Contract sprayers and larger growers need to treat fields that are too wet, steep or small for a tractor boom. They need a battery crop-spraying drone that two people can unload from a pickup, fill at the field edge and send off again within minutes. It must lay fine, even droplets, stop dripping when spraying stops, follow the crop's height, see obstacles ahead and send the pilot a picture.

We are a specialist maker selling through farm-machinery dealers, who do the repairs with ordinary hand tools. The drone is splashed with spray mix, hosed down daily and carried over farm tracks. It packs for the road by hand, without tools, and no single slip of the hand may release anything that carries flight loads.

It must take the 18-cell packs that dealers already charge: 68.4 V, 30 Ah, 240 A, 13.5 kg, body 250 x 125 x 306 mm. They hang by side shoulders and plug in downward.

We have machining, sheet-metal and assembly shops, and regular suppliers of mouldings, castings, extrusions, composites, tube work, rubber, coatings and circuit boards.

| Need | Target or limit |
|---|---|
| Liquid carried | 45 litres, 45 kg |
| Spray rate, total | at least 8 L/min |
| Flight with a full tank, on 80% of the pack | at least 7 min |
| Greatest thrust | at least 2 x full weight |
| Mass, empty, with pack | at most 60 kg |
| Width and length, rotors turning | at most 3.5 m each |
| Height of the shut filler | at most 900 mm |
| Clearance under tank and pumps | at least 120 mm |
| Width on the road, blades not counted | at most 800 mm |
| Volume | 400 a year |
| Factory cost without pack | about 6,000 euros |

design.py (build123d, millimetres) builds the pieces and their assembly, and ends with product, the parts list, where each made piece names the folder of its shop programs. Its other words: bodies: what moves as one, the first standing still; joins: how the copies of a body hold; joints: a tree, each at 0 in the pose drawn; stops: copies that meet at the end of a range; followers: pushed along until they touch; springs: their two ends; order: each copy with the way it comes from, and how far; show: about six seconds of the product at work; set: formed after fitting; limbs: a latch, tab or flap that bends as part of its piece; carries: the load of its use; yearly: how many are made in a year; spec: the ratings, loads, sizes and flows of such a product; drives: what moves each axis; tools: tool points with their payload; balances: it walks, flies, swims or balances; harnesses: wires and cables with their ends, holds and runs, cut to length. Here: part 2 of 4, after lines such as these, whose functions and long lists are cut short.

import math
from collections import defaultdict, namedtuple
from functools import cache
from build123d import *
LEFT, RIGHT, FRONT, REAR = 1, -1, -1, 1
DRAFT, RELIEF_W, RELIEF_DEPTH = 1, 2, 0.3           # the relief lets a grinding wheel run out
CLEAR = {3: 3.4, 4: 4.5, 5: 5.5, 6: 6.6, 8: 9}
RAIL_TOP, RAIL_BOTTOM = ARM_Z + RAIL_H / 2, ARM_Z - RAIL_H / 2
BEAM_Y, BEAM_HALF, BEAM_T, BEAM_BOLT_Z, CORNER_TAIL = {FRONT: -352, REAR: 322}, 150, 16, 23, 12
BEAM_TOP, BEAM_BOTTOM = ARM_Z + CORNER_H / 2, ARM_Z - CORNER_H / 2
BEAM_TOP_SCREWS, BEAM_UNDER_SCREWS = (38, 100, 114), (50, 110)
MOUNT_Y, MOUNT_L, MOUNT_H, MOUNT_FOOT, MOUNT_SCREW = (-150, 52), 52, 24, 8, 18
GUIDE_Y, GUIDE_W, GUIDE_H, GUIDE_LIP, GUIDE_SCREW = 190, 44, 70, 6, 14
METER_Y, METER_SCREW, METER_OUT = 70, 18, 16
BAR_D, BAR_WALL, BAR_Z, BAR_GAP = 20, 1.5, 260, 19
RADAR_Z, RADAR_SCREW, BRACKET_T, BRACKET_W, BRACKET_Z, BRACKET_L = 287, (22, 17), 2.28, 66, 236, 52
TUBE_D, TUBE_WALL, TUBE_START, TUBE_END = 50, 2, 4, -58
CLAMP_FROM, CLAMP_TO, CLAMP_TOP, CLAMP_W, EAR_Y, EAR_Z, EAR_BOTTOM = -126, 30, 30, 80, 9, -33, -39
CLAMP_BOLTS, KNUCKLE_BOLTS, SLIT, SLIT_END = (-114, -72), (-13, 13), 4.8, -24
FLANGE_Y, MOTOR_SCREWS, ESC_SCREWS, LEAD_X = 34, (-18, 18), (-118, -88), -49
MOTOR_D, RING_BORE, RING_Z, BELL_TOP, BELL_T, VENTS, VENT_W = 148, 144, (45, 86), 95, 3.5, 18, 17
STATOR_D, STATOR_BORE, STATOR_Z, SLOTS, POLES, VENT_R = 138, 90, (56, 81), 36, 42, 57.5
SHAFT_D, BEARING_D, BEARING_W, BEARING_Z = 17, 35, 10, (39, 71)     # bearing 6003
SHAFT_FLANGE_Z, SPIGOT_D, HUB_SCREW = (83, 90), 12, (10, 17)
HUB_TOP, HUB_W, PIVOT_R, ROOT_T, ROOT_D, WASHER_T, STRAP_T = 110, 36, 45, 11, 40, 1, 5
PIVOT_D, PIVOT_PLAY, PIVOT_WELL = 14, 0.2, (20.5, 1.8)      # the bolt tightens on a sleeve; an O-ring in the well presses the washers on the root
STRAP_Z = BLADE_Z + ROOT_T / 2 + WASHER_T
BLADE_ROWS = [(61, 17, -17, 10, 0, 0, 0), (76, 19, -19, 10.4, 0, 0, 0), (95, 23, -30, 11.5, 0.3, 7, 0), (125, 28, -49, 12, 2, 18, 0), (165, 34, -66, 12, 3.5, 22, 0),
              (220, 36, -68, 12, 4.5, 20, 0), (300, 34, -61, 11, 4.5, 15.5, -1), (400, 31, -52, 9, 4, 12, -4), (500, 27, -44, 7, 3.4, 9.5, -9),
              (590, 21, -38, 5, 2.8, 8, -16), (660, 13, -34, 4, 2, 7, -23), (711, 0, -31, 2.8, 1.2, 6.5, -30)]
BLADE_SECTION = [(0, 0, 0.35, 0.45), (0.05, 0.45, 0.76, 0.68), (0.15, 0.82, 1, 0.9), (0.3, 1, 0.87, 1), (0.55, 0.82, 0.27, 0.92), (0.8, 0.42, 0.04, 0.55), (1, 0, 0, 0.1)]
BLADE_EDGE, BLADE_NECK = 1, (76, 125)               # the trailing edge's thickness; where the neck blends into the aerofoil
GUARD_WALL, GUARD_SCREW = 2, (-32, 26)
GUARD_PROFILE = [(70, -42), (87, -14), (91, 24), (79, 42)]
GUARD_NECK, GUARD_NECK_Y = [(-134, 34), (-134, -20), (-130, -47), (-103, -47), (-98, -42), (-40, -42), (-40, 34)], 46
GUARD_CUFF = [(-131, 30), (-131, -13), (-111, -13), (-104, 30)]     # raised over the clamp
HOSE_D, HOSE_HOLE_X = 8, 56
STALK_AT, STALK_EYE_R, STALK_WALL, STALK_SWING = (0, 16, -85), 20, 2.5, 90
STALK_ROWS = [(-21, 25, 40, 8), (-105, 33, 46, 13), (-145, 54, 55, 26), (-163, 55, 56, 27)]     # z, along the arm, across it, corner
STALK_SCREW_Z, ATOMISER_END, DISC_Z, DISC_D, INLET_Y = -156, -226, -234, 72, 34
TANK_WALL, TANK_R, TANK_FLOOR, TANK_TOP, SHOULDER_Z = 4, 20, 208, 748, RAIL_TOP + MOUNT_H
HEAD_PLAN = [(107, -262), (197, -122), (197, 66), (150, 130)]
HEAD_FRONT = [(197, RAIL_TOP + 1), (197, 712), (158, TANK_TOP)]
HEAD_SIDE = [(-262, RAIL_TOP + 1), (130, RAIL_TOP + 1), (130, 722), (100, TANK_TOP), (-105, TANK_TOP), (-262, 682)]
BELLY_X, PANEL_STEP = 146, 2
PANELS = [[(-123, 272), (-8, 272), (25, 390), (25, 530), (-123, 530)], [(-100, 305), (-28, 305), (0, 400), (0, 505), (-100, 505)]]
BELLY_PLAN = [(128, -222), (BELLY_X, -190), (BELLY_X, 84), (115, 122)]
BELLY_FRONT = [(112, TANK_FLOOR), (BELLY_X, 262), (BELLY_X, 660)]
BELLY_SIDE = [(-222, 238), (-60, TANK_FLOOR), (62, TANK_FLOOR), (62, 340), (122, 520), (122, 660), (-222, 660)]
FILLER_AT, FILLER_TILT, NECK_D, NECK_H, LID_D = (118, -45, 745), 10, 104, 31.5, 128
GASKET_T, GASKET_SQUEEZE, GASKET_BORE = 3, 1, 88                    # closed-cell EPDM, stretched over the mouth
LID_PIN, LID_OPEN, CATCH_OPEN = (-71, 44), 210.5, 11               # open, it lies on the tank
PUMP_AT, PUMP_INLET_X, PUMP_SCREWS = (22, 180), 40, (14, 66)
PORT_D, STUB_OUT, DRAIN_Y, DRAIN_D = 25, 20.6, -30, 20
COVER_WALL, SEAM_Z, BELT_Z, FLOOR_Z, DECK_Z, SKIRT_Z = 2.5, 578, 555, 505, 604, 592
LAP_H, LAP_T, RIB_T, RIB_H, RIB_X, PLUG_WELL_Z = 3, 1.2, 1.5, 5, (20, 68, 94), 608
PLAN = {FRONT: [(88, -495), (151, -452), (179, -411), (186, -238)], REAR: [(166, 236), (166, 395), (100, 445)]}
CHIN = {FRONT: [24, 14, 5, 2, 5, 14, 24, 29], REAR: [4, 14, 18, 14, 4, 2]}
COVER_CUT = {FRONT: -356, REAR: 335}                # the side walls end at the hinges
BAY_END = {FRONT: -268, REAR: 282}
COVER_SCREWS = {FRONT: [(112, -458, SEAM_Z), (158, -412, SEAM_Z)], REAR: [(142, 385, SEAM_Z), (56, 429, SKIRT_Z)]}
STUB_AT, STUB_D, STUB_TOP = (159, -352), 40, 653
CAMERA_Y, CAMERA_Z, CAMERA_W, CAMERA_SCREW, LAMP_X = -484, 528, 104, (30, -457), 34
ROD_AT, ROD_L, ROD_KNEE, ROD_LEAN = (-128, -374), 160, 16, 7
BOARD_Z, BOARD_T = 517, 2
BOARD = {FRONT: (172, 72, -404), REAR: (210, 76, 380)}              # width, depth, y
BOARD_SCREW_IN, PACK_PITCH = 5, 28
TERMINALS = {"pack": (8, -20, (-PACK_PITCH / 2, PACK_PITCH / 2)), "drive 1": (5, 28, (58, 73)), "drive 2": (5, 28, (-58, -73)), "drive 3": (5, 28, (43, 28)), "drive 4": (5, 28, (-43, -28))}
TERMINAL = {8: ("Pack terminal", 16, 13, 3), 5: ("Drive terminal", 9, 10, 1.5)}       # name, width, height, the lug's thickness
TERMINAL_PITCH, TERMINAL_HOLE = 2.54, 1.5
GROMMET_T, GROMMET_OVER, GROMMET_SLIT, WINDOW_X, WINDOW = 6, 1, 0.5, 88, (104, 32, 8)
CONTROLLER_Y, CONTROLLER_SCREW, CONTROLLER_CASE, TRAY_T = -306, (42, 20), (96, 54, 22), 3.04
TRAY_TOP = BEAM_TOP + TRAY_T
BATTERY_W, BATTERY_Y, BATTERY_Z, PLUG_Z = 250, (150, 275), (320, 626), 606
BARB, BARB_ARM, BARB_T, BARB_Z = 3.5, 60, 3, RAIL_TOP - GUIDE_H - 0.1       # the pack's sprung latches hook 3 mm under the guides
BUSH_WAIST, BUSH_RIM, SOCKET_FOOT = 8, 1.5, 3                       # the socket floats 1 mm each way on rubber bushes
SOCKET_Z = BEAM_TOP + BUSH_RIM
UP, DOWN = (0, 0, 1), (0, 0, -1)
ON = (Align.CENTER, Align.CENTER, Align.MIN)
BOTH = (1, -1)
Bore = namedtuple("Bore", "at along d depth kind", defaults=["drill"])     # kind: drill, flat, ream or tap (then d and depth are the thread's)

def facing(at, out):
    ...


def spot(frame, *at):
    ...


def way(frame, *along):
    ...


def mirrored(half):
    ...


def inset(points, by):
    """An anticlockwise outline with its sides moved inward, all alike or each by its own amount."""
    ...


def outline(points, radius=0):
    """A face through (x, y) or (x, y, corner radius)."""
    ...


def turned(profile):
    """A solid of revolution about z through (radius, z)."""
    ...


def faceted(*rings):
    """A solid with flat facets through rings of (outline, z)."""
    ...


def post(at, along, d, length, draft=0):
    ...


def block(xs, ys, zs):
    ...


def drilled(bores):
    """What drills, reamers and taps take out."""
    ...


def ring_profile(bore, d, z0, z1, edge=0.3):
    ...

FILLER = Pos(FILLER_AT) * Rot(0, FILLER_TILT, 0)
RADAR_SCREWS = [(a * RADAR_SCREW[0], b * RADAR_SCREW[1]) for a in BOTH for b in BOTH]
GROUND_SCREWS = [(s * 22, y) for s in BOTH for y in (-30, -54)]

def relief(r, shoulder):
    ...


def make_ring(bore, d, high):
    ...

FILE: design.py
def make_stator():
    with BuildPart() as stator:
        with BuildSketch(Plane.XY.offset(STATOR_Z[0])):
            Circle(50)
            with PolarLocations(58, SLOTS):
                Rectangle(19, 4)
            with PolarLocations(STATOR_D / 2 - 1.2, SLOTS):
                Rectangle(2, 9.5)
            Circle(STATOR_BORE / 2, mode=Mode.SUBTRACT)
        extrude(amount=STATOR_Z[1] - STATOR_Z[0])
    return stator.part


def make_winding():
    with BuildPart() as winding:
        with Locations((0, 0, sum(STATOR_Z) / 2)), PolarLocations(58.5, SLOTS):
            Box(15, 8.4, STATOR_Z[1] - STATOR_Z[0] + 7)
            Box(15, 4, STATOR_Z[1] - STATOR_Z[0], mode=Mode.SUBTRACT)
        add(turned(ring_profile(106, 124, STATOR_Z[0] - 5, STATOR_Z[0] - 3)))       # links between the coils
    return winding.part


def make_magnets():
    with BuildPart() as magnets:
        with BuildSketch(Plane.XY.offset(STATOR_Z[0] - 2)):
            Circle(RING_BORE / 2 - 0.03)
            Circle(STATOR_D / 2 + 0.5, mode=Mode.SUBTRACT)
        extrude(amount=STATOR_Z[1] - STATOR_Z[0] + 2)
        with Locations((0, 0, STATOR_Z[0])), PolarLocations(RING_BORE / 2, POLES):
            Box(8, 1.6, 30, align=ON, mode=Mode.SUBTRACT)
    return magnets.part


ROTOR_RING_PROFILE = ring_profile(RING_BORE, MOTOR_D, *RING_Z, 0.4)
BELL_PROFILE = [(SPIGOT_D / 2, SHAFT_FLANGE_Z[1]), (26, SHAFT_FLANGE_Z[1]), (26, BELL_TOP - BELL_T), (69.5, BELL_TOP - BELL_T), (69.5, STATOR_Z[1]), (RING_BORE / 2 - 0.4, STATOR_Z[1]),
                (RING_BORE / 2 - 0.03, STATOR_Z[1] + 0.8), (RING_BORE / 2 - 0.03, RING_Z[1]), (MOTOR_D / 2, RING_Z[1]), (MOTOR_D / 2, BELL_TOP - 2), (MOTOR_D / 2 - 3, BELL_TOP), (SPIGOT_D / 2, BELL_TOP)]
HUB_SCREWS = [(a * HUB_SCREW[0], b * HUB_SCREW[1]) for a in BOTH for b in BOTH]
BELL_BORES = [Bore((x, y, SHAFT_FLANGE_Z[1]), UP, CLEAR[5], 5.5) for x, y in HUB_SCREWS]


def make_rotor_bell():
    """Once ring and magnets are bonded, the rotor is balanced with putty inside this rim."""
    with BuildPart() as bell:
        add(turned(BELL_PROFILE))
        with Locations((0, 0, BELL_TOP - BELL_T - 10)), PolarLocations(MOTOR_D / 2 - 3, VENTS):
            Box(14, VENT_W, 20, mode=Mode.SUBTRACT)
        add(drilled(BELL_BORES), mode=Mode.SUBTRACT)
    return bell.part


JOURNAL_R = SHAFT_D / 2 + 0.004     # k5
SHAFT_PROFILE = [(0, BEARING_Z[0] + 0.3), (JOURNAL_R - 0.5, BEARING_Z[0] + 0.3), (JOURNAL_R, BEARING_Z[0] + 1.2), (JOURNAL_R, STATOR_Z[1]), (11, STATOR_Z[1]), (11, SHAFT_FLANGE_Z[0]),
                 (25, SHAFT_FLANGE_Z[0]), (25, SHAFT_FLANGE_Z[1]), (SPIGOT_D / 2 - 0.02, SHAFT_FLANGE_Z[1]), (SPIGOT_D / 2 - 0.02, 100), (SPIGOT_D / 2 - 0.6, 101), (0, 101)]
SHAFT_END_BORE = Bore((0, 0, BEARING_Z[0] + 0.3), UP, 6, 12, "tap")
SHAFT_BORES = [Bore((x, y, SHAFT_FLANGE_Z[1]), DOWN, 5, 9, "tap") for x, y in HUB_SCREWS]
SPACER_PROFILE = ring_profile(SHAFT_D + 0.2, 22, BEARING_Z[0] + BEARING_W, BEARING_Z[1])


def make_rotor_shaft():     # its flange shields the top bearing
    with BuildPart() as shaft:
        add(turned(SHAFT_PROFILE))
        add([relief(JOURNAL_R, STATOR_Z[1]), *drilled([SHAFT_END_BORE, *SHAFT_BORES])], mode=Mode.SUBTRACT)
    return shaft.part


HUB_BORES = [Bore((0, 0, STRAP_Z), DOWN, SPIGOT_D, STRAP_Z - BELL_TOP + 0.5, "ream"), *[Bore((s * PIVOT_R, 0, HUB_TOP), DOWN, 8, HUB_TOP - BELL_TOP + 0.5, "tap") for s in BOTH],
             *[Bore((s * PIVOT_R, 0, HUB_TOP), DOWN, *PIVOT_WELL, "flat") for s in BOTH],
             *[b for x, y in HUB_SCREWS for b in (Bore((x, y, HUB_TOP), DOWN, CLEAR[5], HUB_TOP - BELL_TOP + 1), Bore((x, y, HUB_TOP), DOWN, 10, 6.5, "flat"))]]


def make_propeller_hub():
    with BuildPart() as hub:
        with BuildSketch(Plane.XY.offset(BELL_TOP + 3)) as plan:
            SlotCenterToCenter(2 * PIVOT_R, HUB_W)
            Circle(27)
            fillet([v for v in plan.vertices() if abs(v.X) < 27], 8)
        extrude(amount=HUB_TOP - BELL_TOP - 3)
        add(post((0, 0, BELL_TOP), UP, 54, 3))
        with BuildSketch(Plane.XY.offset(HUB_TOP)):                 # post: carries the strap and stops the folded blades
            RectangleRounded(44, 20, 3)
        extrude(amount=STRAP_Z - HUB_TOP)
        add(drilled(HUB_BORES), mode=Mode.SUBTRACT)
    return hub.part


PIVOT_PROFILE = ring_profile(8.2, PIVOT_D, 0, STRAP_Z - HUB_TOP + PIVOT_WELL[1])
STRAP_BORES = [Bore((s * PIVOT_R, 0, STRAP_T), DOWN, 8.2, STRAP_T + 0.5) for s in BOTH]


def make_hub_strap():
    with BuildPart() as strap:
        with BuildSketch():
            SlotCenterToCenter(2 * PIVOT_R, HUB_W)
        extrude(amount=3)
        with BuildSketch():
            SlotCenterToCenter(2 * PIVOT_R, 18)
        extrude(amount=STRAP_T)
        add(drilled(STRAP_BORES), mode=Mode.SUBTRACT)
    return strap.part


def blade_plane(row):
    """The section's plane: x along the chord toward the leading edge."""
    radius, *_, twist, droop = row
    return Plane((radius - PIVOT_R, 0, droop), x_dir=(0, math.cos(math.radians(twist)), math.sin(math.radians(twist))), z_dir=(1, 0, 0))


def blade_skin(row, level):
    """Points from the leading to the trailing edge: on the back (1) or the face (-1)."""
    radius, lead, trail, thick, camber, *_ = row
    blend = min(max((BLADE_NECK[1] - radius) / (BLADE_NECK[1] - BLADE_NECK[0]), 0), 1)
    halves = [(BLADE_EDGE + (thick - BLADE_EDGE) * (wing + (neck - wing) * blend)) / 2 for *_, wing, neck in BLADE_SECTION]
    start = lead - 0.6 * halves[0]
    return [(start + (trail - start) * f, camber * h + level * half) for (f, h, *_), half in zip(BLADE_SECTION, halves)]


def aerofoil(row):
    back, face = blade_skin(row, 1), blade_skin(row, -1)
    with BuildSketch(mode=Mode.PRIVATE) as section:
        with BuildLine():
            Spline(*back)
            Line(back[-1], face[-1])
            Spline(*reversed(face))
            ThreePointArc(face[0], (row[1], 0), back[0])
        make_face()
    return section.sketch.face()


def make_blade(spin):
    """x runs from the pivot to the tip; spin 1 turns anticlockwise from above. A solid moulding that the drive's maker sells in pairs, rated for this motor."""
    r = ROOT_D / 2
    with BuildPart() as blade:
        loft([blade_plane(row) * aerofoil(row) for row in BLADE_ROWS])
        with BuildPart():
            root = outline([(-r, -r, r - 3), (32, -r), (32, r), (-r, r, r - 3)])
            for s in BOTH:
                extrude(root, s * ROOT_T / 2, taper=DRAFT)
                split(bisect_by=Plane((19, 0, s * ROOT_T / 2), z_dir=(-1, 0, -s * 4)))      # it ramps down into the neck
        Cylinder(PIVOT_D / 2 + 0.1, 2 * ROOT_T, mode=Mode.SUBTRACT)
        if spin < 0:
            mirror(about=Plane.XZ, mode=Mode.REPLACE)
    return blade.part


@cache
def guard_body(wall):
    """The half of the guard toward +y, or the room in it."""
    lean = math.tan(math.radians(DRAFT))
    with BuildPart(mode=Mode.PRIVATE) as body:
        add(turned(inset([(0, -60), (59, -60), *GUARD_PROFILE[1:3], (73, 51), (0, 51)], [0, wall, wall, wall, 0, 0])))
        split(bisect_by=Plane((0, 0, GUARD_PROFILE[0][1] + wall), z_dir=(0, -lean, 1)))
        with BuildPart():
            extrude(Plane.XZ * outline(inset(GUARD_NECK, wall)), wall - GUARD_NECK_Y, taper=DRAFT)
            split(bisect_by=Plane((0, GUARD_NECK_Y, -14), z_dir=(0, -2, 1)).offset(wall))
        extrude(Plane.XZ * outline(inset(GUARD_CUFF, wall)), wall - GUARD_NECK_Y - 2, taper=DRAFT)
        split(bisect_by=Plane.XZ, keep=Keep.BOTTOM)
    return body.part


def guard_openings():
    """For motor, controller, tube, knuckle and hose."""
    lean = math.tan(math.radians(DRAFT))
    with BuildPart(mode=Mode.PRIVATE) as openings:
        extrude(Plane.YZ * outline([(0, GUARD_PROFILE[3][1]), (100, GUARD_PROFILE[3][1] - 100 * lean), (100, 70), (0, 70)]), 100, both=True)
        extrude(Plane.XZ * outline([(-130, 28), (-60, 28), (-60, 60), (-130, 60)]), -39, taper=DRAFT)
        extrude(Plane.XZ * outline([(-24, -50), (24, -50), (24, -35), (-24, -35)]), -18, taper=DRAFT)
        add([post((-140, 0, 0), (1, 0, 0), TUBE_D + 0.6, 12), post((HOSE_HOLE_X, 0, -50), UP, 22, 14)])
    return openings.part


def guard_well():
    return post((GUARD_SCREW[0], CLAMP_W / 2 + 2.5, GUARD_SCREW[1]), (0, 1, 0), 8.5, 60, -DRAFT)


def make_pod_guard(half):
    with BuildPart() as guard:
        add(guard_body(0))
        add(guard_body(GUARD_WALL) - post((GUARD_SCREW[0], CLAMP_W / 2, GUARD_SCREW[1]), (0, 1, 0), 12.5, 60, -DRAFT), mode=Mode.SUBTRACT)
        add([guard_openings(), guard_well(), post((GUARD_SCREW[0], 30, GUARD_SCREW[1]), (0, 1, 0), CLEAR[4], 20)], mode=Mode.SUBTRACT)
        if half < 0:
            mirror(about=Plane.XZ, mode=Mode.REPLACE)
    return guard.part


def make_speed_controller():
    with BuildPart() as controller:
        extrude(Plane.YZ.offset(-128) * outline(mirrored([(38, CLAMP_TOP), (38, 58), (30, 75)]), 2), 51)
        with Locations((-100, 0, 64)), GridLocations(1, 7, 1, 8):
            Box(46, 4, 14, align=ON, mode=Mode.SUBTRACT)
        add([block((-129, -76), (s * 37, s * 39), (45, 46.5)) for s in BOTH], mode=Mode.SUBTRACT)
        add([post((x, s * 37, 52), (0, s, 0), 5, 2.2) for x in (-120, -85) for s in BOTH])      # the case's screws
        add(block((-78, -45), (-16, 16), (CLAMP_TOP, 42)))          # lead duct
        add(drilled(ESC_BORES), mode=Mode.SUBTRACT)
    return controller.part


ESC_BORES = [Bore((x, s * FLANGE_Y, CLAMP_TOP), UP, 4, 10, "tap") for x in ESC_SCREWS for s in BOTH]


def make_arm_lamp():
    with BuildPart() as lamp:
        with BuildSketch(Plane.YZ.offset(-128)), Locations((0, 55)):
            RectangleRounded(52, 34, 6)
        extrude(amount=-13, taper=10)
    return lamp.part


# ---------------------------------------------------------------- Atomiser
KNUCKLE_BORES = [Bore((0, -0.5, 0), (0, -1, 0), 6.1, 7.2), *[Bore((x, -0.5, EAR_Z - STALK_AT[2]), (0, -1, 0), CLEAR[5], 7.2) for x in KNUCKLE_BOLTS]]


def make_stalk_knuckle(side):
    """The heel stops the stalk upright, the flank stops it folded under the arm."""
    heel = STALK_ROWS[0][0]
    with BuildPart() as knuckle:
        extrude(Plane.XZ.offset(0.5) * outline([(side * 21, heel, STALK_EYE_R + 1), (-side * 21, heel, 10), (-side * 21, 57, 3), (side * 21, 57, 3)]), 18)
        add(block((-30, 30), (EAR_Y - STALK_AT[1], -30), (EAR_BOTTOM - STALK_AT[2], 70)), mode=Mode.SUBTRACT)
        add(post((0, -7.5, 0), (0, -1, 0), 32, 12), mode=Mode.SUBTRACT)
        add(drilled(KNUCKLE_BORES), mode=Mode.SUBTRACT)
    return knuckle.part


def stalk_body(wall):
    sections = []
    for k, (z, long, wide, corner) in enumerate(STALK_ROWS):
        x, y, r = long / 2 - wall, wide / 2 - wall, corner - wall
        drafted = x - y * math.tan(math.radians(DRAFT))
        sections.append(Plane.XY.offset(z - wall * (k == 0)) * outline([(x, 0), (drafted, y, r), (-drafted, y, r), (-x, 0), (-drafted, -y, r), (drafted, -y, r)]))
    with BuildPart(mode=Mode.PRIVATE) as body:
        loft(sections, ruled=True)
    return body.part


STALK_SCREW_WAYS = [Vector(a, b, 0).normalized() for a in BOTH for b in BOTH]
STALK_BORES = [*[Bore(w * 28 + Vector(0, 0, STALK_SCREW_Z), -w, CLEAR[3], 5) for w in STALK_SCREW_WAYS], Bore((0, -21, -48), (0, 1, 0), 10, 5)]


def make_stalk(bores=STALK_BORES):
    with BuildPart() as stalk:
        add(stalk_body(0))
        for s in BOTH:
            split(bisect_by=Plane((0, 0, STALK_ROWS[0][0]), z_dir=(0, s * 0.012, -1)))
        with BuildSketch(Plane.XZ.offset(-0.5)):
            Circle(STALK_EYE_R)
            Rectangle(22, 25, align=(Align.CENTER, Align.MAX))
            with Locations((0, STALK_EYE_R)):                       # flat for the gate
                Rectangle(10, 0.4, mode=Mode.SUBTRACT)
        extrude(amount=-15, taper=DRAFT)
        with BuildSketch(Plane.XZ.offset(-15.5)):
            Circle(STALK_EYE_R - 3)
            Rectangle(14, -STALK_ROWS[0][0] - 0.3, align=(Align.CENTER, Align.MAX))
        extrude(amount=11, taper=DRAFT, mode=Mode.SUBTRACT)
        with BuildPart():                                           # a channel for the hose
            with BuildSketch(Plane.XZ.offset(-10)), Locations((5.6, -77), (-5.6, -77)):
                Rectangle(2.6, 86)
            extrude(amount=-24, taper=DRAFT)
            split(bisect_by=Plane((0, 24, -34), z_dir=(0, -10, -1)))
        add([stalk_body(STALK_WALL), post((0, 0, 0), (0, 1, 0), 6.3, 6)], mode=Mode.SUBTRACT)
        if bores:
            add(drilled(bores), mode=Mode.SUBTRACT)
    return stalk.part


ATOMISER_BORES = [Bore(w * 24.4 + Vector(0, 0, STALK_SCREW_Z), -w, 3, 7, "tap") for w in STALK_SCREW_WAYS]
INLET_Z, VALVE_L, VALVE_STEM = -196, 30, 14
VALVE_PROFILE = [(2.5, -VALVE_STEM), (3.6, -VALVE_STEM), (HOSE_D / 2, 1 - VALVE_STEM), (HOSE_D / 2, 0), (5.5, 0), (6.4, 2), (6.4, VALVE_L - 4), (5.2, VALVE_L - 4), (5.2, VALVE_L - 2),
                 (6.4, VALVE_L - 2), (6.4, VALVE_L), (2.5, VALVE_L)]      # shut at the tank's 0.05 bar of head, so that it can't drain through the idle pumps
DISC_SPRING_PROFILE = [(3.1, 0.2), (8, 0), (9, 0), (9, 0.8), (4.5, 1), (3.1, 1)]       # as fitted, pressing with 750 N


def make_atomiser():
    mouth = STALK_ROWS[-1][0]
    with BuildPart() as case:
        add(turned([(0, -150), (23.6, -150), (24.4, -151), (24.4, mouth), (27, mouth), (27, -178), (23, -183), (23, ATOMISER_END + 2), (21, ATOMISER_END),
                    (4.05, ATOMISER_END), (4.05, -190), (0, -190)]))
        add([block((-6, 6), (15, INLET_Y), (ATOMISER_END, ATOMISER_END + 9)), post((0, INLET_Y, ATOMISER_END), UP, 13, INLET_Z - ATOMISER_END)])
        add(post((0, INLET_Y, INLET_Z), DOWN, HOSE_D, VALVE_STEM), mode=Mode.SUBTRACT)      # push fitting for 8 mm tube
        add([post((0, INLET_Y, INLET_Z), DOWN, 5, 27.5), post((0, INLET_Y, ATOMISER_END + 4.5), (0, -1, 0), 4, 22), post((0, 13, ATOMISER_END), UP, 5, 7)], mode=Mode.SUBTRACT)
        add(drilled(ATOMISER_BORES), mode=Mode.SUBTRACT)
    return case.part


SPINDLE_BORE = Bore((0, 0, DISC_Z - 2.2), UP, 3, 9, "tap")


def make_atomiser_spindle():
    with BuildPart() as spindle:
        add(post((0, 0, -190.5), DOWN, 8, -190.5 - DISC_Z + 2.2))
        add([block((s * 3, s * 5), (-5, 5), (DISC_Z - 3, DISC_Z + 3)) for s in BOTH] + drilled([SPINDLE_BORE]), mode=Mode.SUBTRACT)
    return spindle.part


def make_spray_disc():
    with BuildPart() as disc:
        add(turned([(0, -2.5), (DISC_D / 2 - 1, -2.5), (DISC_D / 2, 0), (6.7, 0), (6.5, 3), (0, 3)]))
        with BuildSketch(), PolarLocations(26.5, 24):               # vanes
            Rectangle(17, 1.6)
        extrude(amount=4, taper=2)
        with BuildSketch():                                         # two flats carry the torque
            Circle(4.05)
            Rectangle(6.1, 10, mode=Mode.INTERSECT)
        extrude(amount=3, both=True, mode=Mode.SUBTRACT)
    return disc.part


# ---------------------------------------------------------------- Tank
def creases(part):
    """The edges at which faces meet at an angle."""
    sides = defaultdict(list)
    for face in part.faces():
        for edge in face.edges().filter_by(lambda e: e.length > 0.01):
            sides[edge].append(face.normal_at(edge @ 0.5))
    return [edge for edge, normals in sides.items() if normals[0].dot(normals[-1]) < 0.995]


def tank_lump(plan, front, side, wall):
    with BuildPart(mode=Mode.PRIVATE) as lump:
        extrude(outline(inset(mirrored(plan), wall)), 900)
        extrude(Plane.XZ * outline(inset(mirrored(front), wall)), 400, both=True, mode=Mode.INTERSECT)
        extrude(Plane.YZ * outline(inset(side, wall)), 400, both=True, mode=Mode.INTERSECT)
        offset(amount=wall - TANK_R, kind=Kind.INTERSECTION)
        offset(amount=TANK_R - wall, kind=Kind.ARC)
    return lump.part


@cache
def tank_body(wall):
    """The tank's outside, or with a wall the room in it."""
    with BuildPart(mode=Mode.PRIVATE) as body:
        add(tank_lump(HEAD_PLAN, HEAD_FRONT, HEAD_SIDE, wall))
        saddle = inset(mirrored([(34, 728), (64, 765)]), -wall)
        extrude(Plane.XZ * outline(saddle, 8 + wall), 300, both=True, mode=Mode.SUBTRACT)
        fillet(creases(body.part), 12 - wall)
        for ys in ((-400, -112), (18, 400)):                        # steps over the tank mounts
            step = inset([(ys[0], 500), (ys[1], 500), (ys[1], SHOULDER_Z), (ys[0], SHOULDER_Z)], -wall)
            extrude(Plane.YZ * outline(step, 6 + wall), 300, both=True, mode=Mode.SUBTRACT)
        fillet(creases(body.part), 7 - wall)
        with BuildPart() as belly:
            add(tank_lump(BELLY_PLAN, BELLY_FRONT, BELLY_SIDE, wall))
            extrude(outline(inset(mirrored([(58, -240), (30, -213)]), -wall), 6 + wall), 700, mode=Mode.SUBTRACT)
            fillet(creases(belly.part), 10 - wall)
        fillet(creases(body.part), 3 + wall)
        add(FILLER * post((0, 0, -30), UP, NECK_D - 2 * wall, 30 + NECK_H - wall))
        fillet([edge for edge in creases(body.part) if edge.center().Z < TANK_TOP + 1], 2 + wall)
        fillet(creases(body.part), 5 - 0.75 * wall)
        for s in BOTH:                                              # side panels, raised in two steps
            for k, panel in enumerate(PANELS):
                levels = ((BELLY_X + k * PANEL_STEP - 1, 0), (BELLY_X + (k + 1) * PANEL_STEP, 6))
                loft([Plane.YZ.offset(s * (x - wall)) * outline(inset(panel, back + 0.25 * wall), 14 - back) for x, back in levels], ruled=True)
    return body.part


INSERT_D, INSERT_Z = 7, RAIL_TOP + MOUNT_H / 2 - 2
INSERTS = [*[((s * BELLY_X, y, INSERT_Z), (s, 0, 0)) for s in BOTH for y in MOUNT_Y], *[((s * x, PUMP_AT[0], TANK_FLOOR), DOWN) for s in BOTH for x in PUMP_SCREWS]]
TANK_BORES = [*[Bore(at, -Vector(out), INSERT_D, TANK_WALL + 2) for at, out in INSERTS], Bore((0, DRAIN_Y, TANK_FLOOR), UP, DRAIN_D, TANK_WALL + 2),
              *[Bore((s * PUMP_INLET_X, PUMP_AT[0], TANK_FLOOR), UP, PORT_D, TANK_WALL + 2) for s in BOTH]]
# The pump's stub squeezes this seal by a fifth against the drilled port
PORT_SEAL_PROFILE = [(10.3, -2), (15, -2), (15, 0), (PORT_D / 2, 0), (PORT_D / 2, 5), (11.5, 6), (9.75, 6), (9.75, 0)]
DRAIN_PROFILE = [(8, 3), (DRAIN_D / 2 - 0.1, 3), (DRAIN_D / 2 - 0.1, 0), (17, 0), (17, -3), (12, -3), (12, -16), (8, -16)]
DRAIN_THREAD = {"d": 24, "pitch": 2, "from": [0, 0, -16], "to": [0, 0, -5]}
MOUTH_D, THROAT_D = 90, 80


def make_tank():
    with BuildPart() as tank:
        add(tank_body(0))
        add(tank_body(TANK_WALL) + FILLER * post((0, 0, 10), UP, THROAT_D, NECK_H), mode=Mode.SUBTRACT)
        add(drilled(TANK_BORES), mode=Mode.SUBTRACT)
    return tank.part


COLLAR_Z = NECK_H
COLLAR_TOP = COLLAR_Z + 3
LID_Z = COLLAR_TOP + GASKET_T - GASKET_SQUEEZE
COLLAR_BORES = [Bore((LID_PIN[0], s * 20.5, LID_PIN[1]), (0, -s, 0), 3.9, 5) for s in BOTH]


def make_filler_collar(bores=COLLAR_BORES):
    with BuildPart() as collar:
        add(turned([(52.8, 14), (55.4, 14), (55.8, COLLAR_Z), (LID_D / 2 - 1, COLLAR_Z), (LID_D / 2 - 1.1, COLLAR_TOP), (MOUTH_D / 2 + 0.2, COLLAR_TOP),
                    (MOUTH_D / 2, COLLAR_TOP + 5), (MOUTH_D / 2 - 2, COLLAR_TOP + 5), (MOUTH_D / 2 - 2.3, COLLAR_Z), (52.4, COLLAR_Z)]))
        extrude(Plane.XY.offset(COLLAR_Z) * outline([(-79, -22), (-55, -22), (-55, 22), (-79, 22), (-79, 15.8, 0), (-72, 15.8), (-72, -15.8), (-79, -15.8, 0)], 2), 3, taper=2)
        extrude(Plane.XY.offset(COLLAR_Z) * outline([(58, -12), (67, -12), (67, 12), (58, 12)], 1), 3, taper=20)       # catch
        with BuildSketch(Plane.XY.offset(COLLAR_TOP)), Locations((LID_PIN[0], 18), (LID_PIN[0], -18)):
            RectangleRounded(12, 4, 1)
        extrude(amount=15, taper=DRAFT)
        if bores:
            add(drilled(bores), mode=Mode.SUBTRACT)
    return collar.part

LID_TOP, TAB_ROOT = LID_Z + 12, LID_Z + 7.8
VENT_STEM = 3
VENT_PROFILE = [(0, -4), (3, -4), (8.5, -3), (8.5, -2.5), (VENT_STEM / 2, -2.5), (VENT_STEM / 2, 0), (2.1, 0), (1, 2), (0, 2)]     # lets air in as the pumps draw
LID_BORES = [Bore((LID_PIN[0], s * 16, LID_PIN[1]), (0, -s, 0), 4.2, 5) for s in BOTH]


def lid_window():
    """Lets the mould reach the top of the barb."""
    return faceted(([(64.5, -5), (68, -5), (68, 5), (64.5, 5)], COLLAR_Z - 0.05), ([(64.2, -5.3), (68.3, -5.3), (68.3, 5.3), (64.2, 5.3)], LID_TOP + 1))


def make_filler_lid(bores=LID_BORES):
    r = LID_D / 2
    with BuildPart() as lid:
        add(turned([(0, LID_TOP - 2.5), (47.5, LID_TOP - 2.5), (47.8, LID_Z), (49.6, LID_Z), (49.9, LID_TOP - 2.5), (r - 5.5, LID_TOP - 2.5), (r - 2.7, LID_TOP - 5), (r - 2.5, LID_Z),
                    (r, LID_Z), (r - 0.2, LID_TOP - 4), (r - 4.5, LID_TOP), (0, LID_TOP)]))
        with BuildSketch(Plane.XY.offset(LID_Z)), Locations((-68.5, 13.6), (-68.5, -13.6)):     # hinge lugs
            Rectangle(14, 4)
        extrude(amount=LID_TOP - LID_Z + 1, taper=DRAFT)
        with BuildSketch(Plane.XY.offset(LID_TOP - 2)):             # ribs under the crown
            with GridLocations(20, 1, 4, 1):
                Rectangle(1.5, 54)
            with GridLocations(1, 26, 1, 2):
                Rectangle(74, 1.5)
        extrude(amount=-4.5, taper=DRAFT)
        with BuildSketch(Plane.XY.offset(LID_TOP - 4.3)), PolarLocations(r - 3.1, 6, 30):       # grips on the rim
            Rectangle(4.4, 2)
        extrude(amount=5.3, taper=DRAFT)
        with BuildSketch(Plane.XY.offset(LID_TOP)):                 # the vent valve's stem and air holes
            Circle(VENT_STEM / 2)
            with PolarLocations(5, 4):
                Circle(1.25)
        extrude(amount=-3, mode=Mode.SUBTRACT)
        extrude(Plane.XY.offset(TAB_ROOT) * outline([(60.5, -9), (70, -9), (70, 9), (60.5, 9)]), 2.5, taper=DRAFT)
        add(faceted(([(68, -8.5), (69.6, -8.5), (69.6, 8.5), (68, 8.5)], 22), ([(67.6, -9), (70, -9), (70, 9), (67.6, 9)], TAB_ROOT)))     # tab
        add(faceted(([(68, -4.5), (69, -4.5), (69, 4.5), (68, 4.5)], COLLAR_Z - 5), ([(65.4, -4.6), (69, -4.6), (69, 4.6), (65.4, 4.6)], COLLAR_Z - 0.05)))     # barb
        add([lid_window(), *drilled(bores)], mode=Mode.SUBTRACT)
    return lid.part


def make_strainer():            # hangs in the throat; its mesh is left out
    with BuildPart() as strainer:
        r = THROAT_D / 2
        add(turned([(0, -90), (r - 8, -90), (r - 0.5, 0), (r + 2.3, 0), (r + 2.3, 2), (r - 2, 2), (r - 9.5, -88.5), (0, -88.5)]))
        with Locations((0, 0, -47)), PolarLocations(r - 5, 8):
            Box(14, 19, 74, mode=Mode.SUBTRACT)
    return strainer.part


def make_drain_cap():
    with BuildPart() as cap:
        add(turned([(0, -19), (14, -19), (15, -18), (15, -5), (12, -5), (12, -16), (0, -16)]))
        with Locations((0, 0, -12)), PolarLocations(15, 12):
            Box(3, 2, 12)
    return cap.part


BULGE_Z = -TANK_WALL - 0.1
INSERT_PROFILE = [(0, -17), (INSERT_D / 2 - 0.5, -17), (INSERT_D / 2, -16), (INSERT_D / 2, BULGE_Z - 1.2), (4.8, BULGE_Z - 1), (4.8, BULGE_Z), (INSERT_D / 2, BULGE_Z),
                  (INSERT_D / 2, 0), (5.5, 0), (5.5, 1), (0, 1)]
INSERT_BORE = Bore((0, 0, BULGE_Z - 1), DOWN, 5, 8.5, "tap")


def make_tank_insert():         # a rivet nut as set
    with BuildPart() as insert:
        add(turned(INSERT_PROFILE))
        add([post((0, 0, 1), DOWN, 5.6, 2 - BULGE_Z), *drilled([INSERT_BORE])], mode=Mode.SUBTRACT)
    return insert.part


PUMP_OUTLET = (128, 50, 24)
PUMP_VENT = (PUMP_INLET_X, 6.8, 19.5)       # air rises from the top of the volute into the tank, so that the pump floods
PUMP_FACE = TANK_FLOOR - 1 - PUMP_AT[1]


def make_pump(side):
    with BuildPart() as pump:
        add(Rot(0, 90, 0) * turned([(0, 2), (19, 2), (19, 76), (22, 78), (22, 112), (26, 112), (26, 142), (20, 144), (20, BELLY_X), (0, BELLY_X)]))
        add([block((4, 76), (-16, 16), (PUMP_FACE - 14, PUMP_FACE)), post((PUMP_INLET_X, 0, 0), UP, STUB_OUT, PUMP_FACE + 24), post(PUMP_VENT, (1, 0, 0), 7, 70)])
        add([post((PUMP_OUTLET[0], 0, 0), (0, 1, 0), 18, PUMP_OUTLET[1] + 9), post((*PUMP_OUTLET[:2], 0), UP, 16, PUMP_OUTLET[2])])
        add([post((PUMP_INLET_X, 0, -6), UP, 16, PUMP_FACE + 28), post((PUMP_INLET_X, 9, 0), (1, 0, 0), 8, PUMP_OUTLET[0] - PUMP_INLET_X),
             post((PUMP_OUTLET[0], 0, 0), (0, 1, 0), 10, PUMP_OUTLET[1] + 5), post((*PUMP_OUTLET[:2], 0), UP, 8, 30),
             post((PUMP_OUTLET[0] - 8, 0, 0), (1, 0, 0), 42, 16), post((84, 0, 0), (1, 0, 0), 6.1, 58), post(PUMP_VENT, (1, 0, 0), 2, 84)], mode=Mode.SUBTRACT)
        with Locations((PUMP_INLET_X, 0, PUMP_FACE + 7)), PolarLocations(9, 8):     # strainer
            Box(8, 1.5, 14, align=ON, mode=Mode.SUBTRACT)
        add(Pos(PUMP_INLET_X, 0, PUMP_FACE - 1) * make_ring(STUB_OUT, 32, 1), mode=Mode.SUBTRACT)
        with Locations(Plane.YZ.offset(141)), PolarLocations(22, 6):                # the cover's screws
            Cylinder(2.6, 5, align=ON)
        add([c for x in PUMP_SCREWS for c in (post((x, 0, -30), UP, CLEAR[5], 60), post((x, 0, PUMP_FACE - 8), DOWN, 9.5, 50))], mode=Mode.SUBTRACT)
        if side == RIGHT:
            mirror(about=Plane.YZ, mode=Mode.REPLACE)
    return pump.part


def make_pump_impeller():
    with BuildPart() as impeller:
        add([post((84.2, 0, 0), (1, 0, 0), 6, 57.6), post((PUMP_OUTLET[0] + 5, 0, 0), (1, 0, 0), 38, 2)])
        with BuildSketch(Plane.YZ.offset(PUMP_OUTLET[0] + 5)), PolarLocations(12, 6):
            Rectangle(13, 2)
        extrude(amount=-11)
    return impeller.part


def make_flow_meter():
    with BuildPart() as meter:
        add([block((-10, 10), (-24, 24), (-4, 0)), block((-11, 11), (-13, 13), (-36, 0)), post((0, 0, -36), DOWN, 16, 12), post((0, -13.5, -METER_OUT), (0, 1, 0), 14, 27)])
        add([post((0, 0, -48), UP, 8, 35), post((0, -14, -METER_OUT), (0, 1, 0), 5, 28), *[post((0, s * METER_SCREW, -4), UP, CLEAR[4], 4) for s in BOTH]], mode=Mode.SUBTRACT)
    return meter.part


# ---------------------------------------------------------------- Covers
@cache
def hood_body(end, wall):
    """The upper cover's outside, or with a wall the room under it."""
    if end == FRONT:
        plan = mirrored(PLAN[end] + [(134, -238), (112, BAY_END[end])])
        hump, lean = mirrored([(86, -493), (110, -477), (130, -310), (110, BAY_END[end] - 2)]), [11, 18, 9, 3, 9, 18, 11, 5]
        roof = [(-495, 611), (-400, 639), (-268, 655)]
    else:
        plan = mirrored([(131, BAY_END[end]), (131, 236)] + PLAN[end])
        hump, lean = mirrored([(128, BAY_END[end] + 2), (128, 400), (86, 440)]), [22, 14, 8, 14, 22, 3]
        roof = [(282, 640), (370, 634), (445, 612)]
    with BuildPart(mode=Mode.PRIVATE) as body:
        add(faceted((inset(hump, wall), 590), (inset(hump, [d + wall for d in lean]), 660)))
        crown = Edge.make_three_point_arc(*[(-200, y, z) for y, z in roof])
        add(post(crown.arc_center, (1, 0, 0), 2 * (crown.radius - wall), 400).rotate(Axis(crown.arc_center, (1, 0, 0)), 135), mode=Mode.INTERSECT)
        if end == REAR:                                             # a sunk band runs down the middle
            band = faceted(*[(mirrored([(x + 1.3 * wall, 270), (x - 30 + 1.3 * wall, 450)]), z) for x, z in ((50, 595), (95, 650))])
            add(band - post(crown.arc_center, (1, 0, 0), 2 * (crown.radius - wall - 4), 400).rotate(Axis(crown.arc_center, (1, 0, 0)), 135), mode=Mode.SUBTRACT)
        add(faceted((inset(plan, wall), SEAM_Z), (inset(plan, 1 + wall), DECK_Z - 8 - 0.4 * wall), (inset(plan, 9 + 0.4 * wall), DECK_Z - wall)))
        if end == FRONT:
            tier = mirrored([(112, -430), (168, -372), (166, BAY_END[end] - 8)])
            add(faceted((inset(tier, wall), 598), (inset(tier, 9 + wall), 622 - wall)))
            add([post((s * STUB_AT[0], STUB_AT[1], SKIRT_Z + 1), UP, STUB_D - 2 * wall, STUB_TOP - SKIRT_Z - 1 - wall, 2.5) for s in BOTH])
    return body.part


def hood_relief(end):
    """The skirt steps up over rails and corners."""
    with BuildPart(mode=Mode.PRIVATE) as relief:
        for s in BOTH:
            extrude(Plane.XY.offset(SEAM_Z - 1) * outline([(s * 140, COVER_CUT[end] + end), (s * 260, COVER_CUT[end] + end), (s * 260, end * 150), (s * 140, end * 150)]), SKIRT_Z - SEAM_Z + 1, taper=4)
    return relief.part


def plug_notch(wall=0):
    """Lets the battery's plug down onto its socket; its wall leads drips down ahead of the board."""
    return faceted(*[(mirrored([(x + wall, 270), (x + wall, y + wall)]), z) for x, y, z in ((47, 337, PLUG_WELL_Z if wall else PLUG_Z - 1), (49, 339, 650))])


def lap(end, start, high):
    """The pan's rim rises inside the hood's skirt, beyond the hinges: all that lies further in than start."""
    plan = pan_plan(end)
    return faceted((inset(plan, start), SEAM_Z), (inset(plan, start + 0.1), SEAM_Z + high)) & block((-200, 200), (COVER_CUT[end] + 4 * end, 600 * end), (SEAM_Z, SKIRT_Z))


def hood_rebate(end):
    return lap(end, LAP_T + 0.1, LAP_H + 0.2)


def cover_screws(end):
    return [(s * x, y, z) for s in BOTH for x, y, z in COVER_SCREWS[end]]


def make_hood(end):
    bosses = [post(at, UP, 7, 80, -0.6) - post(at, UP, 2.9, 80, 0.6) for at in cover_screws(end)]
    with BuildPart() as hood:
        add(hood_body(end, 0))
        add([hood_body(end, COVER_WALL) - (bosses + [plug_notch(COVER_WALL)] * (end == REAR)), hood_relief(end), hood_rebate(end) - bosses], mode=Mode.SUBTRACT)
        if end == REAR:
            add(plug_notch(), mode=Mode.SUBTRACT)
        else:                                                       # nicks in the hump's brow
            with BuildSketch(Plane.XY.offset(DECK_Z + 1)), Locations((0, -491), (108, -473), (-108, -473)):
                Rectangle(3, 3)
            extrude(amount=16, taper=-4, mode=Mode.SUBTRACT)
    return hood.part


def pan_plan(end):
    return mirrored(PLAN[end][:-1] + [(185, BAY_END[end])] if end == FRONT else [(166, BAY_END[end])] + PLAN[end][1:])


@cache
def pan_body(end, wall):
    plan = pan_plan(end)
    return faceted((inset(plan, [d * (1 - wall / 50) + 1.1 * wall for d in CHIN[end]]), FLOOR_Z + wall), (inset(plan, 0.8 + wall), BELT_Z), (inset(plan, wall), SEAM_Z))


def board_screws(end):
    wide, deep, _ = BOARD[end]
    return [(a * (wide / 2 - BOARD_SCREW_IN), b * (deep / 2 - BOARD_SCREW_IN)) for a in BOTH for b in BOTH] + [(0, -4)]


def pan_wells(end):
    """Screw wells that rise from the floor: (x, y, z of the face that they bear on)."""
    return cover_screws(end) + [(s * x, BEAM_Y[end], BEAM_BOTTOM) for s in BOTH for x in BEAM_UNDER_SCREWS]


def pan_openings(end):
    """What the outer half of the mould forms: wells, the reliefs at the legs and the camera's window."""
    cuts = [post((x, y, z - COVER_WALL), DOWN, 8.5, 90, -DRAFT) for x, y, z in pan_wells(end)]
    for s in BOTH:
        relief = lambda grow: [(s * (134 - grow), COVER_CUT[end] + end * grow), (s * 260, COVER_CUT[end] + end * grow), (s * 260, end * 200), (s * (134 - grow), end * 200)]
        cuts.append(faceted((relief(3), FLOOR_Z - 1), (relief(0), SEAM_Z)))
    if end == FRONT:
        cuts.append(faceted(*[(mirrored([(CAMERA_W / 2 + out, -520), (CAMERA_W / 2 + out, y)]), z) for out, y, z in ((3, -464, FLOOR_Z - 1), (1, -465, 540), (-9, -466, 550))]))
    return cuts


def cable_notches(end):
    notch = lambda s, x: [(s * x, BAY_END[end] - end * 2), (s * 150, BAY_END[end] - end * 2), (s * 150, BAY_END[end] + end * 9), (s * x, BAY_END[end] + end * 9)]
    return [faceted((notch(s, 76), 526), (notch(s, 72), SEAM_Z)) for s in BOTH if end == REAR]


RADIO_SCREWS = [(ROD_AT[0] + x, ROD_AT[1] - 16) for x in (-12, 18)]
CONTROLLER_SCREWS = [(a * CONTROLLER_SCREW[0], CONTROLLER_Y + b * CONTROLLER_SCREW[1]) for a in BOTH for b in BOTH]
CAMERA_SCREWS = [(s * CAMERA_SCREW[0], CAMERA_SCREW[1]) for s in BOTH]
BAY_FLOOR = FLOOR_Z + COVER_WALL


def pan_ribs(end):
    """Two bear on the cross beam, so that the pan can't rock, and shut the board's bay off from below; the others stiffen the floor."""
    rib = lambda x0, x1, y0, y1, top: faceted(*[(inset([(x0, y0), (x1, y0), (x1, y1), (x0, y1)], 0.01 * (z - top)), z) for z in (FLOOR_Z, top)])
    return [*[rib(-140, 140, y - RIB_T / 2, y + RIB_T / 2, BEAM_BOTTOM) for y in (BEAM_Y[end] - 5.2, BEAM_Y[end] + 5.2)],
            *[rib(s * x - RIB_T / 2, s * x + RIB_T / 2, *sorted((BAY_END[end], end * 446)), BAY_FLOOR + RIB_H) for s in BOTH for x in RIB_X]]


def make_pan(end):
    with BuildPart() as pan:
        add(pan_body(end, 0))
        add(pan_body(end, COVER_WALL) - [post(at, DOWN, 13, 90, -DRAFT) for at in pan_wells(end)] - pan_ribs(end), mode=Mode.SUBTRACT)
        add([post((x, y + BOARD[end][2], BOARD_Z), DOWN, 6.5, BOARD_Z - FLOOR_Z - 1, -DRAFT) for x, y in board_screws(end)])
        add([post((x, y + BOARD[end][2], BOARD_Z), DOWN, 2.4, BOARD_Z - BAY_FLOOR, 0.6) for x, y in board_screws(end)], mode=Mode.SUBTRACT)
        add(lap(end, LAP_T + 0.2, LAP_H) - faceted((inset(pan_plan(end), COVER_WALL), SEAM_Z), (inset(pan_plan(end), COVER_WALL - 0.05), SEAM_Z + LAP_H)))
        add(pan_openings(end), mode=Mode.SUBTRACT)
        add([post(at, DOWN, 4.3, 4) for at in pan_wells(end)] + cable_notches(end), mode=Mode.SUBTRACT)
        add([post((x, BEAM_Y[end] + 11 * end, FLOOR_Z), UP, 3, COVER_WALL) for x in (-99, -81, -34, 0, 34, 81, 99)], mode=Mode.SUBTRACT)      # drains
        if end == FRONT:
            add([post((x, y, FLOOR_Z), UP, CLEAR[3], COVER_WALL) for x, y in RADIO_SCREWS + CAMERA_SCREWS] + [post((*ROD_AT, FLOOR_Z), UP, CLEAR[6], COVER_WALL)], mode=Mode.SUBTRACT)
    return pan.part


# ---------------------------------------------------------------- Electrics
def terminal_rows(thread):
    return round(TERMINAL[thread][1] / TERMINAL_PITCH)


def make_board(end):
    with BuildPart() as board:
        with BuildSketch():
            Rectangle(*BOARD[end][:2])
            with Locations(*board_screws(end)):
                Circle(1.6, mode=Mode.SUBTRACT)
            for thread, y, xs in TERMINALS.values() if end == REAR else ():
                with Locations(*[(x, y) for x in xs]), GridLocations(TERMINAL_PITCH, TERMINAL_PITCH, terminal_rows(thread), terminal_rows(thread)):
                    Circle(TERMINAL_HOLE / 2, mode=Mode.SUBTRACT)
        extrude(amount=BOARD_T)
    return board.part


def terminal_bore(thread):
    high = TERMINAL[thread][2]
    return Bore((0, 0, high), DOWN, thread, high - 1, "flat")


def make_terminal(thread):      # its pins in the board are left out
    _, wide, high, _ = TERMINAL[thread]
    with BuildPart() as terminal:
        Box(wide, wide, high, align=ON)
        add(drilled([terminal_bore(thread)]), mode=Mode.SUBTRACT)
    return terminal.part


def floor_bores(screws, z=BAY_FLOOR):
    return [Bore((x, y, z), UP, 3, 7, "tap") for x, y in screws]


TRAY_SCREWS = [(s * BEAM_TOP_SCREWS[0], BEAM_Y[FRONT]) for s in BOTH]
TRAY_HOLES = [(CLEAR[thread], *at) for thread, screws in ((4, TRAY_SCREWS), (3, CONTROLLER_SCREWS)) for at in screws]


def tray_outline():
    wide, deep, _ = CONTROLLER_CASE
    return outline(mirrored([(wide / 2, BEAM_Y[FRONT] - BEAM_T / 2), (wide / 2, CONTROLLER_Y + deep / 2)]), 5)


def make_controller_tray():     # ties the gyros to the front beam
    with BuildPart() as tray:
        extrude(tray_outline(), TRAY_T)
        add([post((x, y, 0), UP, d, TRAY_T) for d, x, y in TRAY_HOLES], mode=Mode.SUBTRACT)
    return tray.part


def make_flight_controller():
    wide, deep, high = CONTROLLER_CASE
    with BuildPart() as controller:
        with BuildSketch(Plane.XY.offset(TRAY_TOP)), Locations((0, CONTROLLER_Y)):
            RectangleRounded(wide, deep, 5)
        extrude(amount=high)
        with Locations((0, CONTROLLER_Y - 14, TRAY_TOP + high - 2)), GridLocations(5, 1, 9, 1):
            Box(2.5, 18, 2, align=ON, mode=Mode.SUBTRACT)
        add(drilled(floor_bores(CONTROLLER_SCREWS, TRAY_TOP)), mode=Mode.SUBTRACT)
    return controller.part


RADIO_BORES = floor_bores(RADIO_SCREWS) + [Bore((*ROD_AT, BAY_FLOOR), UP, 6, 9, "tap")]


def make_radio():
    with BuildPart() as radio:
        with BuildSketch(Plane.XY.offset(BAY_FLOOR)), Locations((ROD_AT[0] + 3, ROD_AT[1] - 10)):
            RectangleRounded(46, 36, 3)
        extrude(amount=15)
        add(drilled(RADIO_BORES), mode=Mode.SUBTRACT)
    return radio.part


def make_rod_aerial():
    with BuildPart() as aerial:
        add(turned([(0, -ROD_KNEE - 2), (4, -ROD_KNEE - 2), (4, 1 - ROD_KNEE), (6.5, 2 - ROD_KNEE), (6.5, 0), (3, 0), (3, 9), (0, 9)]))
        add(Pos(0, 0, -ROD_KNEE) * Rot(0, ROD_LEAN, 0) * turned([(0, ROD_KNEE - ROD_L), (4.5, ROD_KNEE - ROD_L, 3), (6, -1), (5, 0), (0, 0)]))
    return aerial.part


def make_gnss_aerial():
    with BuildPart() as aerial:
        add([post((0, 0, 0), UP, 26, 58), block((BEAM_TOP_SCREWS[1] - STUB_AT[0] - 6, 0), (-7, 7), (0, 3))])
        add([post((x - STUB_AT[0], 0, 0), UP, CLEAR[4], 3) for x in BEAM_TOP_SCREWS[1:]], mode=Mode.SUBTRACT)
    return aerial.part


def make_camera():
    with BuildPart() as camera:
        half = CAMERA_W / 2
        extrude(Plane.XZ.offset(-CAMERA_Y) * outline(mirrored([(half - 6, BAY_FLOOR), (half, 514), (half, 538), (half - 10, 548)]), 3), -35)
        with BuildSketch(Plane.XZ.offset(-CAMERA_Y)), Locations((0, CAMERA_Z)):
            SlotCenterToCenter(2 * LAMP_X, 28)
        extrude(amount=-2, mode=Mode.SUBTRACT)
        add(facing((0, CAMERA_Y + 2, CAMERA_Z), (0, -1, 0)) * turned([(0, 0), (12, 0), (11, 6), (8, 6), (7, 3), (0, 5)]))
        add(drilled(floor_bores(CAMERA_SCREWS)), mode=Mode.SUBTRACT)
    return camera.part


RADAR_BACK = -BAR_D / 2 - BRACKET_T
RADAR_BORES = [Bore((x, RADAR_BACK, z), (0, -1, 0), 3, 8, "tap") for x, z in RADAR_SCREWS + [(0, 0)]]
GROUND_TOP = BRACKET_Z - BAR_Z - 4
GROUND_BORES = [Bore((x, y, GROUND_TOP), DOWN, 3, 8, "tap") for x, y in GROUND_SCREWS]


def make_front_radar():
    with BuildPart() as radar:
        face = Plane((0, RADAR_BACK, RADAR_Z - BAR_Z), x_dir=(1, 0, 0), z_dir=(0, -1, 0))
        extrude(face * outline(mirrored([(30, -50), (38, -38), (38, 26), (30, 36)]), 4), 22)
        extrude(face.offset(22) * outline(mirrored([(16, -40), (22, -47), (35, -47), (43, -32), (43, 30), (35, 45), (22, 45), (16, 38)]), 3), 14)
        extrude(face.offset(36) * outline(mirrored([(32, -37), (32, 37)]), 7), 24, taper=7)
        add([face.location * post((a * 37, b * 22, 36), UP, 6, 2.5) for a in BOTH for b in BOTH])
        add(drilled(RADAR_BORES), mode=Mode.SUBTRACT)
    return radar.part


def make_ground_radar():
    with BuildPart() as radar:
        for z, wide, high in ((0, 72, 7), (-7, 78, 5), (-12, 68, 7)):
            with BuildSketch(Plane.XY.offset(GROUND_TOP + z)), Locations((0, -22)):
                RectangleRounded(wide, wide + 8, 7)
            extrude(amount=-high)
        add(drilled(GROUND_BORES), mode=Mode.SUBTRACT)
    return radar.part


def make_battery():
    half, middle = BATTERY_W / 2, sum(BATTERY_Y) / 2
    with BuildPart() as battery:
        add(block((-half, half), BATTERY_Y, BATTERY_Z))
        chamfer(battery.edges(), 6)
        with Locations(*[(0, y, 450) for y in BATTERY_Y]), GridLocations(26, 1, 9, 1):      # cooling flutes
            Box(10, 6, 220, mode=Mode.SUBTRACT)
        add(block((-70, 70), (middle - 30, middle + 30), (BATTERY_Z[1] - 14, 700)), mode=Mode.SUBTRACT)
        extrude(Plane.XZ.offset(-middle) * outline(mirrored([(45, 640), (66, 622), (78, 622), (50, 648)])), 11, both=True)      # handle
        for s in BOTH:                                              # guide rib, shoulder and latch
            add([block((s * half, s * (half + 8)), (GUIDE_Y - 10, GUIDE_Y + 10), (335, RAIL_TOP)), block((s * half, s * (half + 18)), (GUIDE_Y - 28, GUIDE_Y + 38), (RAIL_TOP, 614))])
            add(block((s * (half + 15), s * (half + 18)), (GUIDE_Y - 18, GUIDE_Y + 28), (598, 608)), mode=Mode.SUBTRACT)
            add(block((s * half, s * (half + 8)), (GUIDE_Y - 10, GUIDE_Y + 10), (BARB_Z - BARB_ARM, BARB_Z + 2)), mode=Mode.SUBTRACT)
            latch = [(-BARB_T, -BARB_ARM), (0, -BARB_ARM), (0, -14), (BARB, -1), (BARB, 0), (-BARB_T, 0)]
            extrude(Plane.XZ.offset(-GUIDE_Y) * outline([(s * (half + 8 + x), BARB_Z + z) for x, z in latch]), 9, both=True)
            add([block((s * half, s * (half + 2)), (y, y + 4), (345, 560)) for y in (160, 222, 240, 258)])      # side ribs
            add(post((s * (half + 8), GUIDE_Y, 372), (-s, 0, 0), 7, 5), mode=Mode.SUBTRACT)
        for z in (BATTERY_Z[0] + 12, BATTERY_Z[1] - 10):            # seams of the end caps
            add(block((-half - 1, half + 1), (BATTERY_Y[0] - 1, BATTERY_Y[1] + 1), (z, z + 1)) - block((1 - half, half - 1), (BATTERY_Y[0] + 1, BATTERY_Y[1] - 1), (z, z + 1)), mode=Mode.SUBTRACT)
        blade = mirrored([(24, BEAM_Y[REAR] - 4), (24, BEAM_Y[REAR] + 4)])
        add([block((-44, 44), (BATTERY_Y[1] - 10, 334), (PLUG_Z, BATTERY_Z[1])), faceted((inset(blade, 1), PLUG_Z - 14), (blade, PLUG_Z - 12), (blade, PLUG_Z))])
    return battery.part


FLOAT_PROFILE = [(2.1, -BUSH_RIM), (6, -BUSH_RIM), (6, 0), (BUSH_WAIST / 2, 0), (BUSH_WAIST / 2, SOCKET_FOOT), (6, SOCKET_FOOT), (6, SOCKET_FOOT + BUSH_RIM), (2.1, SOCKET_FOOT + BUSH_RIM)]


def make_battery_socket():
    """A funnel leads the pack's blade in, and the slot drains forward, away from the board."""
    top, slot = PLUG_Z - SOCKET_Z, mirrored([(24.1, -4.1), (24.1, 4.1)])
    with BuildPart() as socket:
        add([block((-46, 46), (-8, 8), (0, SOCKET_FOOT)), block((-31, 31), (-11, 13), (0, top))])
        add([faceted((slot, 3.5), (slot, top - 3.5), (inset(slot, -2), top)), post((0, 0, 4.5), (0, -1, 0), 3, 12)], mode=Mode.SUBTRACT)
        add([post((s * BEAM_TOP_SCREWS[0], 0, 0), UP, BUSH_WAIST, SOCKET_FOOT) for s in BOTH], mode=Mode.SUBTRACT)
    return socket.part


# ---------------------------------------------------------------- Standard parts
@cache
def make_standard(name):
    kind, size = name.split()
    d, length = (*map(float, size.lstrip("M").split("x")), 0)[:2]
    r = d / 2
    shank = [(0, -length), (0.78 * r, -length), (r, 0.12 * d - length), (r, 0)]
    with BuildPart() as part:
        if kind == "ISO4762":
            head, top, key = {3: 2.75, 4: 3.5, 5: 4.25, 6: 5, 8: 6.5}[d], d, {3: 2.5, 4: 3, 5: 4, 6: 5, 8: 6}[d]
            add(turned([*shank, (head, 0), (head, 0.9 * top), (0.9 * head, top), (0, top)]))
        elif kind == "ISO7380":
            head, top, key = {3: 2.85, 4: 3.8, 5: 4.75, 6: 5.25, 8: 7}[d], 0.55 * d, {3: 2, 4: 2.5, 5: 3, 6: 4, 8: 5}[d]
            add(turned([*shank, (head, 0), (head, 0.15 * top), (0.88 * head, 0.5 * top), (0.5 * head, top), (0, top)]))
        elif kind == "TAPPING":
            add(turned([(0, -length), (0.2 * r, -length), (r, 0.8 * d - length), (r, 0), (0.95 * d, 0), (0.95 * d, 0.48 * d), (0.63 * d, 0.83 * d), (0, 0.83 * d)]))
            with Locations((0, 0, 0.83 * d)), PolarLocations(0, 2, angular_range=180):
                Box(d, 0.2 * d, 0.8 * d, mode=Mode.SUBTRACT)
        elif kind == "ISO10511":
            flats, high, whole = {4: (7, 3.2, 5), 5: (8, 4.7, 6.2), 6: (10, 5.2, 7)}[d]
            with BuildSketch():
                RegularPolygon(flats / 2, 6, major_radius=False)
            extrude(amount=high)
            Cylinder(0.45 * flats, whole, align=ON)
            Cylinder(r, whole, align=ON, mode=Mode.SUBTRACT)
        elif kind == "ISO2338":
            add(turned(ring_profile(0, d, 0, length, 0.4)))
        elif kind == "ORING":
            with BuildSketch(Plane.XZ), Locations((r + length / 2, 0)):      # the cord is round
                RegularPolygon(length / 2, 8, major_radius=False, rotation=22.5)
            revolve(axis=Axis.Z)
        if kind in ("ISO4762", "ISO7380"):
            with BuildSketch(Plane.XY.offset(top)):
                RegularPolygon(key / 2, 6, major_radius=False)
            extrude(amount=-0.55 * top, mode=Mode.SUBTRACT)
    return part.part


# ---------------------------------------------------------------- Places, bodies and order of assembly
places, bodies = defaultdict(list), defaultdict(list, frame=[])
order, joins, joints, stops, springs, drives, limbs, followers = [], [], [], [], [], [], [], []
HOME = Location()
NAMED = {LEFT: "left", RIGHT: "right"}
END = {FRONT: "Front", REAR: "Rear"}
ARMS = [(side, end) for end in (FRONT, REAR) for side in (LEFT, RIGHT)]
at_arm, grips, terminals = defaultdict(dict), {}, {}


def listed(v):
    return [round(c, 4) for c in Vector(v)]


def place(piece, where, body="frame"):
    places[piece].append(where)
    bodies[body].append(copy := f"{piece}-{len(places[piece])}")
    return copy


def step(steps, names, source=None, travel=60):
    steps.append({"put": list(names), **({"from": listed(source), "travel": travel} if source is not None else {})})


def fit(steps, piece, where, source=None, travel=60, body="frame", join=None):
    """Places one copy, and puts it in from the side given."""
    copy = place(piece, where, body)
    step(steps, [copy], source, travel)
    if join:
        joins.append([copy, *join])
    return copy


def fasten(steps, size, frame, points, out, body="frame", well=2):
    """Screws or nuts whose bearing faces lie at the points."""
    names = [place(size, frame * facing(p, out), body) for p in points]
    step(steps, names, way(frame, Vector(out)), float(size.partition("x")[2] or 10) + well)
    return names


def group(steps, name, inner, source, travel):
    steps.append({"group": name, "steps": inner})
    step(steps, ["@" + name], source, travel)


def hinge(name, on, moves, frame, at, axis, **more):
    joints.append({"name": name, "type": "hinge", "on": on, "moves": moves, "at": listed(spot(frame, *at)), "axis": [round(c, 7) for c in way(frame, *axis)], **more})


def fit_grommet(steps, piece, middle, source, travel, body, seat):
    return fit(steps, piece, middle * Pos(0, 0, -GROMMET_T / 2), source, travel, body, (seat, "press")), middle


def arm_name(side, end):
    return f"{END[end].lower()} {NAMED[side]}"
